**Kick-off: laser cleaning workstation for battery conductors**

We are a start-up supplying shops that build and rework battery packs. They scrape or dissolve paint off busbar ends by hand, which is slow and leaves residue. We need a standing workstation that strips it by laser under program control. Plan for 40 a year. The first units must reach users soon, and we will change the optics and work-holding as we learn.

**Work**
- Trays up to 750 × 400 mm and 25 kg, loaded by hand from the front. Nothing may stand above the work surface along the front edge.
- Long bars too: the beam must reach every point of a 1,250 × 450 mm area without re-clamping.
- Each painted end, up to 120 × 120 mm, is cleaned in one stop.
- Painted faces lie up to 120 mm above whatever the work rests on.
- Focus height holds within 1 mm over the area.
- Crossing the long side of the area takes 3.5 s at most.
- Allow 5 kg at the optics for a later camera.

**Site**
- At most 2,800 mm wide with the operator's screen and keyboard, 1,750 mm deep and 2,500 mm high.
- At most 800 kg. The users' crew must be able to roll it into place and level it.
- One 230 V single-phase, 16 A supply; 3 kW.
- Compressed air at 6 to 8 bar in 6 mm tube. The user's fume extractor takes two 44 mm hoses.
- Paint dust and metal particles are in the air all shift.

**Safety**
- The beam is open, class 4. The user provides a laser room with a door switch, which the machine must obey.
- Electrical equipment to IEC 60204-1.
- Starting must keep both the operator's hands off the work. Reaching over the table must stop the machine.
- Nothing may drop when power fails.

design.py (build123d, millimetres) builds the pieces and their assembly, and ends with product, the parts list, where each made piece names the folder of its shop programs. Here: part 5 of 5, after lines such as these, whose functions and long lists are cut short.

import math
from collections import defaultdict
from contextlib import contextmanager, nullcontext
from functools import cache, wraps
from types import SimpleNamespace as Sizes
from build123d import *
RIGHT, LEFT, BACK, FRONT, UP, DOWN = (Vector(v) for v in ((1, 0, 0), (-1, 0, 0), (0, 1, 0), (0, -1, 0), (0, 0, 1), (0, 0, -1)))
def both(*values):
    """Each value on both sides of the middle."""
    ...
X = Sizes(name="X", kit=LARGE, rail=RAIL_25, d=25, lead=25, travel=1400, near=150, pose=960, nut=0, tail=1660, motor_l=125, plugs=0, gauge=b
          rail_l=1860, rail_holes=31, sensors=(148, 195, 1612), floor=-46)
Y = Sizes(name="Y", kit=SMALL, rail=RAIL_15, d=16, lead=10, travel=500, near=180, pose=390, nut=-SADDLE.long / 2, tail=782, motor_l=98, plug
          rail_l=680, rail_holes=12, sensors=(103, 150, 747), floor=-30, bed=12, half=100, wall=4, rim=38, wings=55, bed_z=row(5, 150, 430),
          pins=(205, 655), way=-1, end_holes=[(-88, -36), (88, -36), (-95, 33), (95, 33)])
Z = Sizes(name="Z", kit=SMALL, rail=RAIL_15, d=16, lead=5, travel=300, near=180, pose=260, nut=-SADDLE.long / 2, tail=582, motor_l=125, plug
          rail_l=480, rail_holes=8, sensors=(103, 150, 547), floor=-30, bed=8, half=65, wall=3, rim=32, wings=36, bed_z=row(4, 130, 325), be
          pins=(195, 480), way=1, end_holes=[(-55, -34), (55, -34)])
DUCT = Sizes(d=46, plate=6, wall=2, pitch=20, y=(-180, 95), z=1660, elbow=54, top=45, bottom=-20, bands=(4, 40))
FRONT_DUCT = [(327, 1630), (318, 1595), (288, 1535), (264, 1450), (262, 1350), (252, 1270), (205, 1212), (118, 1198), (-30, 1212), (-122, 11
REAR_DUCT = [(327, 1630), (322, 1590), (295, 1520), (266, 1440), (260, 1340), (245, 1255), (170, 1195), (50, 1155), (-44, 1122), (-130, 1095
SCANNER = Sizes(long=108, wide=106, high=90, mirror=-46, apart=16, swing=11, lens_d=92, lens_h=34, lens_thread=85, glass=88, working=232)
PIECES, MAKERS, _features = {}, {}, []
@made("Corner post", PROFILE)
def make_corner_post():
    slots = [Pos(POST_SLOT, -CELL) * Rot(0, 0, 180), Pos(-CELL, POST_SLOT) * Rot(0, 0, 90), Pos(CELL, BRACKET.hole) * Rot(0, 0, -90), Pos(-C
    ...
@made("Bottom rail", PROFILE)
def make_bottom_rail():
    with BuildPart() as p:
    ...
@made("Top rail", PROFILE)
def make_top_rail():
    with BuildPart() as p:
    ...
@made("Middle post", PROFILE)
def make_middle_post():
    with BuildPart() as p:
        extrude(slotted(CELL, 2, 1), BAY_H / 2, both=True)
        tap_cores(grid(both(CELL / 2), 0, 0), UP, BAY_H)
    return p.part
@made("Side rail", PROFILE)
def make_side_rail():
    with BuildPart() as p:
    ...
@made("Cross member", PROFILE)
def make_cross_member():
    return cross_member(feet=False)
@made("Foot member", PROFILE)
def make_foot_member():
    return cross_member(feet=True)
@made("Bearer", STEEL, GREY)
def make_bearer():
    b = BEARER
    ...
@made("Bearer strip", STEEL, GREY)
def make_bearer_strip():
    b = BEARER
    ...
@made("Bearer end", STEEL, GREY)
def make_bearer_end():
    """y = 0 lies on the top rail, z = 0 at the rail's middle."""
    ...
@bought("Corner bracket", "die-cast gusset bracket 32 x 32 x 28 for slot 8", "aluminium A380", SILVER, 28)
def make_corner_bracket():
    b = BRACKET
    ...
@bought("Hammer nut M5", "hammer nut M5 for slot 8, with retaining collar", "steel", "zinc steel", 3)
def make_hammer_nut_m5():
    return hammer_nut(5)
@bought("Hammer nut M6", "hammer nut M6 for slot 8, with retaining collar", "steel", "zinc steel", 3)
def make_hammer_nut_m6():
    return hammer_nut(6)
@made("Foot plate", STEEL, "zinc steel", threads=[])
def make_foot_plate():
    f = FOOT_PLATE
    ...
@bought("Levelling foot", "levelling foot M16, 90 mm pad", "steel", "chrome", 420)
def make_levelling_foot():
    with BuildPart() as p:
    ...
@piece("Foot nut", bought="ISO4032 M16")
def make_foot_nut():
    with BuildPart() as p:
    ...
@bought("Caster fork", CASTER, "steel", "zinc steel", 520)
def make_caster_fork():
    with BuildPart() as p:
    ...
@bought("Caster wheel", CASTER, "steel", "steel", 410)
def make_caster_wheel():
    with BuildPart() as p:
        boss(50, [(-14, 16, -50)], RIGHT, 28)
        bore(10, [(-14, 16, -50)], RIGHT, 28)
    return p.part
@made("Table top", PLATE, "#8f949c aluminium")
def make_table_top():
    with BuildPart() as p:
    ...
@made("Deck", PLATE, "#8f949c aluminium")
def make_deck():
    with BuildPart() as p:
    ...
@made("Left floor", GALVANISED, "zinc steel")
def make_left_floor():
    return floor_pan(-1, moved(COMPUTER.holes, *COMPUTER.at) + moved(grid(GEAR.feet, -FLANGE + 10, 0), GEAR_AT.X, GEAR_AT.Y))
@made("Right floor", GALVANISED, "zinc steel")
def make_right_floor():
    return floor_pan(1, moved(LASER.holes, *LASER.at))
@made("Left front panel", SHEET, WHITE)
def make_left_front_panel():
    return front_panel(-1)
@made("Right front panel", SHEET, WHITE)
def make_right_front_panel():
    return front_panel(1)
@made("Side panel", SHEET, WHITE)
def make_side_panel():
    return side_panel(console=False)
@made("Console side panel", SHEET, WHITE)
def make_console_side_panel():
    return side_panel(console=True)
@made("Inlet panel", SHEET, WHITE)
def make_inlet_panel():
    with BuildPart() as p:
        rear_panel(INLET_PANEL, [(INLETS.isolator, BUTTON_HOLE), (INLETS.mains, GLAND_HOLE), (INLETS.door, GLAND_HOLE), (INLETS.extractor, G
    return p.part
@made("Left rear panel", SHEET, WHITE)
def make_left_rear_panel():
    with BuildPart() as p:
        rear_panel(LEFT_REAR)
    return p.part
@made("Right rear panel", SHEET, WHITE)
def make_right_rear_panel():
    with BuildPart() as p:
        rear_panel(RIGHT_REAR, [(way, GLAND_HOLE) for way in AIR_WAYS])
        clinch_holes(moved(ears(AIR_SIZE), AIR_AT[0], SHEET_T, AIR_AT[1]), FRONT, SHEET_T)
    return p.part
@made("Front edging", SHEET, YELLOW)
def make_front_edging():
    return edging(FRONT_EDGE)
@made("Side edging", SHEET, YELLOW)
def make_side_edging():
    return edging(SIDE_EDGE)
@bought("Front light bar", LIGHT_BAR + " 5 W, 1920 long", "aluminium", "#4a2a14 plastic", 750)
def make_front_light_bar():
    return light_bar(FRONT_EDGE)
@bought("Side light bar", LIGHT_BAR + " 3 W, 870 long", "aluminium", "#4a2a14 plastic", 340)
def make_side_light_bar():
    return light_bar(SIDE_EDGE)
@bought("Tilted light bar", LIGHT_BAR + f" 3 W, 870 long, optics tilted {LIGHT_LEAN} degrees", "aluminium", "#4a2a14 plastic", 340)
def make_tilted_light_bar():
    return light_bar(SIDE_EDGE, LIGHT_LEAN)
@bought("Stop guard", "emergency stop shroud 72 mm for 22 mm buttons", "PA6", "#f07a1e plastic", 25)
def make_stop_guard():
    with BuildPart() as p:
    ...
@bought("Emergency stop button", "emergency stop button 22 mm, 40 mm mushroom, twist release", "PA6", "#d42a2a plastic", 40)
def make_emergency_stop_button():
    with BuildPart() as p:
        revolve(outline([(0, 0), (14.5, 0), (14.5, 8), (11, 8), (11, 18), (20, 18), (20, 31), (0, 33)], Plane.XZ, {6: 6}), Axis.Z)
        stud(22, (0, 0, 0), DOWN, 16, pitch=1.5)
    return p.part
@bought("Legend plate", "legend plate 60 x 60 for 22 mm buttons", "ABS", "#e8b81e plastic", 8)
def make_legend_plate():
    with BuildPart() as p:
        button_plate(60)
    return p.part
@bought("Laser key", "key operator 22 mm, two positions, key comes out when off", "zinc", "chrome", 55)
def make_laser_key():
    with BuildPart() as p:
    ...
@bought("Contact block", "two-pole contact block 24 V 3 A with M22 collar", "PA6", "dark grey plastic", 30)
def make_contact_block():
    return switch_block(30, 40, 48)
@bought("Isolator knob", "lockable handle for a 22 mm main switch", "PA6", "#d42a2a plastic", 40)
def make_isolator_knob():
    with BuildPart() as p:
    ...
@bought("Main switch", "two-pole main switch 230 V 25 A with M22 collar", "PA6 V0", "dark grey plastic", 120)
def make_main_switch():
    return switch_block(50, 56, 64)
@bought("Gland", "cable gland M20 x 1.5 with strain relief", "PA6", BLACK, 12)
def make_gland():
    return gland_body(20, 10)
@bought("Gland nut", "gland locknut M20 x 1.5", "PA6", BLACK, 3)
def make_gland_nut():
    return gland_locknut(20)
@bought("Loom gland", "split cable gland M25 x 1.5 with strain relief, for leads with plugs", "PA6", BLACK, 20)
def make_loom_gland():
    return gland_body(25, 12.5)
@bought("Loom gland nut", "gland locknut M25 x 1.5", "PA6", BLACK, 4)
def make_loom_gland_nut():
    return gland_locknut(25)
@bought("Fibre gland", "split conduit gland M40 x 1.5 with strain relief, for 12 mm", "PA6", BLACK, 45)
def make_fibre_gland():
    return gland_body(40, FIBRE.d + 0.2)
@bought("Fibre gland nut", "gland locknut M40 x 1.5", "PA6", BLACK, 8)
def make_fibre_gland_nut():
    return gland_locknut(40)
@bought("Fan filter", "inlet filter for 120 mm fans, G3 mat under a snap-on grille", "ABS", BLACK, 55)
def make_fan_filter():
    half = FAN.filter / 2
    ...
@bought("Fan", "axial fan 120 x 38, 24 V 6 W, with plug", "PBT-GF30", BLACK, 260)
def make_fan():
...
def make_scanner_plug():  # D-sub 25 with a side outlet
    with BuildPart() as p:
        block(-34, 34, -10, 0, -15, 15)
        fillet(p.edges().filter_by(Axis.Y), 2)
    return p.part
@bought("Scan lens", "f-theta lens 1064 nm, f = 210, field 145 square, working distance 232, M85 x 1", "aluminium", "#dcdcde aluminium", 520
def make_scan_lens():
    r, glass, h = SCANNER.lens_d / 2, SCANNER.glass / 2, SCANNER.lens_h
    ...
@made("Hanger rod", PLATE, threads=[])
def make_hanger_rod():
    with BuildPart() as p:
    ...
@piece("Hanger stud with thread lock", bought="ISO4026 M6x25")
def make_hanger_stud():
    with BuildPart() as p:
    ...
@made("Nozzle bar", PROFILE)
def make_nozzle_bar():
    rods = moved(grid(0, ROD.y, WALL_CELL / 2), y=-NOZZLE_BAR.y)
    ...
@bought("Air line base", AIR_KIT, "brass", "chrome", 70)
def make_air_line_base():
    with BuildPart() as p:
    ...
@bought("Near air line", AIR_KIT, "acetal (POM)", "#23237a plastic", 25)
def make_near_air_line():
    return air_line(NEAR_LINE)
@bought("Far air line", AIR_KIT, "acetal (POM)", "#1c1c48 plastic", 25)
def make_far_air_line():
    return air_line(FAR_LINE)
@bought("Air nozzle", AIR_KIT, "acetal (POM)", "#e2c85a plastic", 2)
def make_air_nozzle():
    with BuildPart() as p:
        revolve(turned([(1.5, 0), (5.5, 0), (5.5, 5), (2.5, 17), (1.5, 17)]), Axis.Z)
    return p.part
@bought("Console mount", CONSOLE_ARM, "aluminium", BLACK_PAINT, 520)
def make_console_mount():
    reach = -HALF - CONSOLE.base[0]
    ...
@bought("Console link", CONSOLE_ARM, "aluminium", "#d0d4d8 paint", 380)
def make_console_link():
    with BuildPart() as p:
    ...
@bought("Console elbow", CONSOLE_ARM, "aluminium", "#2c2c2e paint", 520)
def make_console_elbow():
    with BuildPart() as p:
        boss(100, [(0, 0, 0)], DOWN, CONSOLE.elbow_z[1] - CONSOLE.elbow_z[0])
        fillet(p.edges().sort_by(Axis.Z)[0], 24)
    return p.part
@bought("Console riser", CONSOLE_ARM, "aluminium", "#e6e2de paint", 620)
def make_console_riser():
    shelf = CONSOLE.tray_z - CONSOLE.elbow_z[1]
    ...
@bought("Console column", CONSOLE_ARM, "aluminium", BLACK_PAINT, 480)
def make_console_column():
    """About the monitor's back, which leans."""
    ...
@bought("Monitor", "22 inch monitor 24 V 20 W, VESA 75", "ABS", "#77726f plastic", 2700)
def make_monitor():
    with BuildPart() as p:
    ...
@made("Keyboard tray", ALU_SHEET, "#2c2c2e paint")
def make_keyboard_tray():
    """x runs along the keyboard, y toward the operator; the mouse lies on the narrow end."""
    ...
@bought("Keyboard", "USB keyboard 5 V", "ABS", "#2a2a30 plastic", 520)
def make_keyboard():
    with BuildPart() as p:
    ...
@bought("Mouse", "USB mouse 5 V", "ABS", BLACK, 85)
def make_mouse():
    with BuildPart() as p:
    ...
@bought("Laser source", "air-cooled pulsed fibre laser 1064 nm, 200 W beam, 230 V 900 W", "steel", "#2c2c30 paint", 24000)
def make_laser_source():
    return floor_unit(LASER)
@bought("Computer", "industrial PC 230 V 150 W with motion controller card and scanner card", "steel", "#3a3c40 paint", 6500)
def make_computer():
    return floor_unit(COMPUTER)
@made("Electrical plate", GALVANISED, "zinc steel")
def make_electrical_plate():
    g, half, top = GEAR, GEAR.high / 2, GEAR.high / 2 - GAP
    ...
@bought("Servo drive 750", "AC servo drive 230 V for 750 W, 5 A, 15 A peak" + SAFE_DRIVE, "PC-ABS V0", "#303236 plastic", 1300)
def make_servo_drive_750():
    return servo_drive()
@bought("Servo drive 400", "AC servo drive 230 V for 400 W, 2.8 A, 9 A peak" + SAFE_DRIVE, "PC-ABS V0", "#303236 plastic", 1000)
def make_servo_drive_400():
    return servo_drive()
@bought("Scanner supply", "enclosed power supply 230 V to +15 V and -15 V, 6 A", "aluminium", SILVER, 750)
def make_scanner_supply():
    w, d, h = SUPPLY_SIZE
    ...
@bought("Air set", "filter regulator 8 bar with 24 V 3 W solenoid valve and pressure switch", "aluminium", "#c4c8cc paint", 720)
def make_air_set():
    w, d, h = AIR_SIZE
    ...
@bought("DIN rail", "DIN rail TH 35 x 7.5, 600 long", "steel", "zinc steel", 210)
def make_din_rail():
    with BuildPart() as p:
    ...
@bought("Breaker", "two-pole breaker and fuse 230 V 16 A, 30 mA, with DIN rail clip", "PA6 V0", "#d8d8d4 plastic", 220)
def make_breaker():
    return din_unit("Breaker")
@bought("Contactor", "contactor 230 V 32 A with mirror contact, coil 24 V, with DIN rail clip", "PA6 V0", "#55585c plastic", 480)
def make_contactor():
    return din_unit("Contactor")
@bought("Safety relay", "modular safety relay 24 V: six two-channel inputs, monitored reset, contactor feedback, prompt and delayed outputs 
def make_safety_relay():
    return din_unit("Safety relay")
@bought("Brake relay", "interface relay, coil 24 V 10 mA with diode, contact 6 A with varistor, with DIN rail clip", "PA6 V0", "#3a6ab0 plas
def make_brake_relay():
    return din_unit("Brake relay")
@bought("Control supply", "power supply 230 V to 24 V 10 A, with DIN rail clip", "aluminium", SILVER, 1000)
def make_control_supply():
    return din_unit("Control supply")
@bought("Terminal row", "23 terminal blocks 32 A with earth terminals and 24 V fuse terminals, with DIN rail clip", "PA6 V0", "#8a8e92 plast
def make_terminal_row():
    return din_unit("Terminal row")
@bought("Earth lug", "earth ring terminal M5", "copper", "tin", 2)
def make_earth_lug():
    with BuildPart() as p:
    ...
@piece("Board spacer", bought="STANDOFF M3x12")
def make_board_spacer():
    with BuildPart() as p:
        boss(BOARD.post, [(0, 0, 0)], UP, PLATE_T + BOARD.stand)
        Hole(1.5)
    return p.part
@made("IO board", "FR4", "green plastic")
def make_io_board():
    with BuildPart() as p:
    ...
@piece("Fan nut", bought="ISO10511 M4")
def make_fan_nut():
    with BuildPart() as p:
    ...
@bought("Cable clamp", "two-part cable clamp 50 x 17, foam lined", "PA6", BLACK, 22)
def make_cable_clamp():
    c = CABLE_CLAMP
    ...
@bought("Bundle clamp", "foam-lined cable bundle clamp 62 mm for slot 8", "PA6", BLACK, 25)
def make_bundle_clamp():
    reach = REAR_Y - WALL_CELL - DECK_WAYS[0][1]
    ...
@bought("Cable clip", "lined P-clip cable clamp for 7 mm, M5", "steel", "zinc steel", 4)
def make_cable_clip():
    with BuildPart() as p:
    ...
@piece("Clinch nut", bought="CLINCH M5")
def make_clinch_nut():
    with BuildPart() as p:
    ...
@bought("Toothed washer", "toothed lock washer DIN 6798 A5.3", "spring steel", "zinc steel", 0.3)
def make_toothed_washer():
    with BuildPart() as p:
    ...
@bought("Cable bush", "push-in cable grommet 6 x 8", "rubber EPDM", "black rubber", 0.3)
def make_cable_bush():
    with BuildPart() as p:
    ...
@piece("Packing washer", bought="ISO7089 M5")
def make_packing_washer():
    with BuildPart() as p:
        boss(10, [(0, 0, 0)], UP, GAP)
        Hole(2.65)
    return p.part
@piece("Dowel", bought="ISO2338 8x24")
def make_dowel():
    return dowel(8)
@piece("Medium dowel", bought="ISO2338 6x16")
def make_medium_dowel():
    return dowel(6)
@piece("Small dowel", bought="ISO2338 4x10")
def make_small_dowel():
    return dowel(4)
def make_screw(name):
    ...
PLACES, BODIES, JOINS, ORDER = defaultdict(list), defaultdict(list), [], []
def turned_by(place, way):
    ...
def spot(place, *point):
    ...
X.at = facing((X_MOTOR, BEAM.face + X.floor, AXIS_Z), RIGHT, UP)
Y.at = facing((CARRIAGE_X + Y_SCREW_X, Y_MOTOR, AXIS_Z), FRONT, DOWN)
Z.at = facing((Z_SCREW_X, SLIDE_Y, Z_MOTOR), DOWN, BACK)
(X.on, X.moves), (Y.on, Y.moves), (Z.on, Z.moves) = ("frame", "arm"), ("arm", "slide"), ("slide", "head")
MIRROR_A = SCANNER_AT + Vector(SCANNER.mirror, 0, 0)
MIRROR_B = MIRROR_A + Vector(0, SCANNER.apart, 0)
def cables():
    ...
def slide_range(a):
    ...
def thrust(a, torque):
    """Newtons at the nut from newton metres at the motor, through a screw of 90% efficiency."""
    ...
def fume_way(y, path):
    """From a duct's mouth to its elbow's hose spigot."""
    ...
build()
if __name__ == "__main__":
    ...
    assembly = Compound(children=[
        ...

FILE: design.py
        *[at * make_screw("Button screw M4x8") for at in PLACES["Button screw M4x8"]],  # Button screw M4x8
        *[at * make_screw("Button screw M4x8") for at in PLACES["Button screw M4x8 with thread lock"]],  # Button screw M4x8 with thread lock
        *[at * make_screw("Button screw M5x10") for at in PLACES["Button screw M5x10 with thread lock"]],  # Button screw M5x10 with thread lock
        *[at * make_screw("Button screw M5x12") for at in PLACES["Button screw M5x12"]],  # Button screw M5x12
        *[at * make_screw("Button screw M5x16") for at in PLACES["Button screw M5x16"]],  # Button screw M5x16
        *[at * make_screw("Button screw M5x16") for at in PLACES["Button screw M5x16 with thread lock"]],  # Button screw M5x16 with thread lock
        *[at * make_screw("Button screw M5x8") for at in PLACES["Button screw M5x8"]],  # Button screw M5x8
        *[at * make_screw("Button screw M5x8") for at in PLACES["Button screw M5x8 with thread lock"]],  # Button screw M5x8 with thread lock
        *[at * make_screw("Cap screw M3x10") for at in PLACES["Cap screw M3x10"]],  # Cap screw M3x10
        *[at * make_screw("Cap screw M3x6") for at in PLACES["Cap screw M3x6"]],  # Cap screw M3x6
        *[at * make_screw("Cap screw M4x12") for at in PLACES["Cap screw M4x12"]],  # Cap screw M4x12
        *[at * make_screw("Cap screw M4x12") for at in PLACES["Cap screw M4x12 with thread lock"]],  # Cap screw M4x12 with thread lock
        *[at * make_screw("Cap screw M4x16") for at in PLACES["Cap screw M4x16"]],  # Cap screw M4x16
        *[at * make_screw("Cap screw M4x20") for at in PLACES["Cap screw M4x20"]],  # Cap screw M4x20
        *[at * make_screw("Cap screw M4x50") for at in PLACES["Cap screw M4x50"]],  # Cap screw M4x50
        *[at * make_screw("Cap screw M5x16") for at in PLACES["Cap screw M5x16"]],  # Cap screw M5x16
        *[at * make_screw("Cap screw M5x16") for at in PLACES["Cap screw M5x16 with thread lock"]],  # Cap screw M5x16 with thread lock
        *[at * make_screw("Cap screw M5x20") for at in PLACES["Cap screw M5x20"]],  # Cap screw M5x20
        *[at * make_screw("Cap screw M5x30") for at in PLACES["Cap screw M5x30"]],  # Cap screw M5x30
        *[at * make_screw("Cap screw M5x40") for at in PLACES["Cap screw M5x40"]],  # Cap screw M5x40
        *[at * make_screw("Cap screw M5x60") for at in PLACES["Cap screw M5x60"]],  # Cap screw M5x60
        *[at * make_screw("Cap screw M5x70") for at in PLACES["Cap screw M5x70"]],  # Cap screw M5x70
        *[at * make_screw("Cap screw M6x12") for at in PLACES["Cap screw M6x12"]],  # Cap screw M6x12
        *[at * make_screw("Cap screw M6x16") for at in PLACES["Cap screw M6x16"]],  # Cap screw M6x16
        *[at * make_screw("Cap screw M6x16") for at in PLACES["Cap screw M6x16 with thread lock"]],  # Cap screw M6x16 with thread lock
        *[at * make_screw("Cap screw M6x20") for at in PLACES["Cap screw M6x20"]],  # Cap screw M6x20
        *[at * make_screw("Cap screw M6x20") for at in PLACES["Cap screw M6x20 with thread lock"]],  # Cap screw M6x20 with thread lock
        *[at * make_screw("Cap screw M6x25") for at in PLACES["Cap screw M6x25"]],  # Cap screw M6x25
        *[at * make_screw("Cap screw M6x30") for at in PLACES["Cap screw M6x30"]],  # Cap screw M6x30
        *[at * make_screw("Cap screw M8x25") for at in PLACES["Cap screw M8x25"]],  # Cap screw M8x25
        *[at * make_screw("Cap screw M8x30") for at in PLACES["Cap screw M8x30"]],  # Cap screw M8x30
        *[at * make_screw("Cap screw M8x35") for at in PLACES["Cap screw M8x35"]],  # Cap screw M8x35
        *[at * make_screw("Cap screw M8x40") for at in PLACES["Cap screw M8x40"]],  # Cap screw M8x40
        *[at * make_screw("Cap screw M8x45") for at in PLACES["Cap screw M8x45"]],  # Cap screw M8x45
        *[at * make_screw("Cap screw M12x40") for at in PLACES["Cap screw M12x40"]],  # Cap screw M12x40
        *[at * make_screw("Countersunk screw M4x16") for at in PLACES["Countersunk screw M4x16"]],  # Countersunk screw M4x16
        *[at * make_screw("Countersunk screw M6x20") for at in PLACES["Countersunk screw M6x20"]],  # Countersunk screw M6x20
        *[at * make_screw("Countersunk screw M6x25") for at in PLACES["Countersunk screw M6x25"]],  # Countersunk screw M6x25
    ])

    product = {
        "name": "Cantilever gantry robot: laser cleaning workstation",
        "yearly": 40,
        "pieces": PIECES,
        "bodies": dict(BODIES),
        "joins": JOINS,

        # Focus is on the bare nest at Z 168 and on the bare table at Z 199. In all of the travel the head and its loops stay inside the light bars' fields, and above the pegs.
        "joints": [
            *[{"name": a.name, "type": "slide", "on": a.on, "moves": a.moves, "at": spot(a.at, a.gauge[1], a.seat + a.rail.high / 2, a.pose), "axis": turned_by(a.at, UP), "range": slide_range(a)} for a in (X, Y, Z)],
            *[{"name": f"{a.name} screw", "type": "hinge", "on": a.on, "moves": f"{a.name} screw", "at": spot(a.at, 0, 0, a.kit.seat), "axis": turned_by(a.at, UP)} for a in (X, Y, Z)],
            {"name": "mirror A", "type": "hinge", "on": "head", "moves": "mirror A", "at": MIRROR_A, "axis": UP, "range": both(SCANNER.swing)},
            {"name": "mirror B", "type": "hinge", "on": "head", "moves": "mirror B", "at": MIRROR_B, "axis": RIGHT, "range": both(SCANNER.swing)},
        ],
        "couples": [{"follows": f"{a.name} screw", "drive": a.name, "ratio": -360 / a.lead, "between": [f"{a.name} ball screw-1", f"{a.name} ball nut-1"], "unit": True} for a in (X, Y, Z)],
        "drives": [
            {"joint": "X", "by": ["X motor-1", "X motor rotor-1"], "rated": thrust(X, 2.4), "peak": thrust(X, 7.2), "speed": 500},
            {"joint": "Y", "by": ["Y motor-1", "Y motor rotor-1"], "rated": thrust(Y, 1.27), "peak": thrust(Y, 3.8), "speed": 500},
            {"joint": "Z", "by": ["Z motor-1", "Z motor rotor-1"], "rated": thrust(Z, 1.27), "peak": thrust(Z, 3.8), "speed": 250, "brake": True},
            {"joint": "mirror A", "by": ["Scanner-1", "Scan mirror-1"], "rated": 0.02, "peak": 0.08, "speed": 800},
            {"joint": "mirror B", "by": ["Scanner-1", "Scan mirror-2"], "rated": 0.02, "peak": 0.08, "speed": 800},
        ],
        # Z is laid out for 15 kg: the head's 9.4 kg and 5 kg more.
        "tools": [{"on": "Scan lens-1", "at": MIRROR_B + DOWN * (SCANNER.high / 2 + SCANNER.lens_h - 3), "payload_kg": 5}],
        "slings": [["Left bellows-1", "frame", "arm"], ["Right bellows-1", "frame", "arm"], ["X drag chain-1", "frame", "arm"], ["Y drag chain-1", "arm", "slide"]],
        # 230 V 16 A: mains lead, gland, main switch, breaker, terminal row; earth to the terminal row, and on to lugs on the electrical plate, inlet panel, rear panel, frame and portal.
        #   Terminal row to laser source (4 A), computer (0.7 A), control supply, the drives' logic, and two contactors in series.
        #   Second contactor to the scanner supply and the servo drives: X 5 A, 15 A peak; Y and Z 2.8 A, 9 A peak.
        #   Each drive has a motor and an encoder cable; Y's pass the X chain, Z's both chains.
        # +-15 V 6 A: scanner supply to both mirror motors, in one cable with the scanner card's signals, through both chains.
        # 24 V 10 A: control supply to safety relay, fuse terminals (three fans, two lamps, monitor, brake relay's coil) and IO board.
        #   Z brake (0.3 A): from a delayed output of the safety relay, through the brake relay, which the Z drive switches, in its own cable through both chains.
        #   IO board in: three sensors a slide, each start button, the safety relay's state, air pressure switch, extractor's draught;
        #   out: air valve, pointer, three tower tiers, extractor. Each cable has a plug of its own.
        # Stop circuit: the safety relay has an input pair each for the four stop buttons in series, the laser room's door, the laser key and the three light bars.
        #   Any of them opens the laser's interlock and has the drives brake at once, in under 15 mm; 0.1 s later both torque-off channels open and the Z brake falls
        #   (IEC 60204-1 stop category 1). Buttons and door also drop both contactors, whose mirror contacts the relay reads back. Without mains the drives short their motors.
        #   Only the blue button resets the relay, and it starts nothing; a cycle then needs both green buttons, pressed anew.
        # The beam is open, class 4: the guard is an interlocked laser room. The light bars are a trip at the table's edge, nearer to the head than ISO 13855 asks of a guard.
        # The start box, outside the laser room, has the fourth stop button, the blue button and both green ones.
        # It, the fume extractor and the air supply stand apart: hoses and leads to them and to the room's door switch end behind the rear panels.
        "cables": cables(),
        "order": ORDER,
        # Dowel holes are reamed through both pieces once these are trued, then eased in one. The X nut housing is left free to find the screw, and is tightened last.
        "tolerances": {"together": [["Fixture plate", "Table top"], ["Column foot", "Deck"], ["Carriage plate", "Carriage web"], ["Root plate", "Carriage web"], ["Root plate", "Arm spine"],
                                    ["Y trough", "Arm spine"], ["Adapter plate", "Y saddle"], ["Z trough", "Adapter plate"], ["Head plate", "Z saddle"]]},
        "show": [
            {"move": {"X": -620, "Y": 120}, "seconds": 1.5},
            {"move": {"Z": 168}, "seconds": 0.7},
            {"move": {"mirror A": 10, "mirror B": -10}, "seconds": 0.3},
            {"move": {"X": -250, "mirror A": -10, "mirror B": 10}, "seconds": 0.9},
            {"move": {"Y": -140}, "seconds": 0.8},
            {"move": {"X": 110, "mirror A": 10, "mirror B": -10}, "seconds": 1.1},
            {"move": {"X": 0, "Y": 0, "Z": 0, "mirror A": 0, "mirror B": 0}, "seconds": 1},
        ],
        "spec": {"grams": 610000, "volts": 230, "watts": 3000, "flows": [fume_way(y, path) for y, path in zip(DUCT.y, (FRONT_DUCT, REAR_DUCT))]},
    }
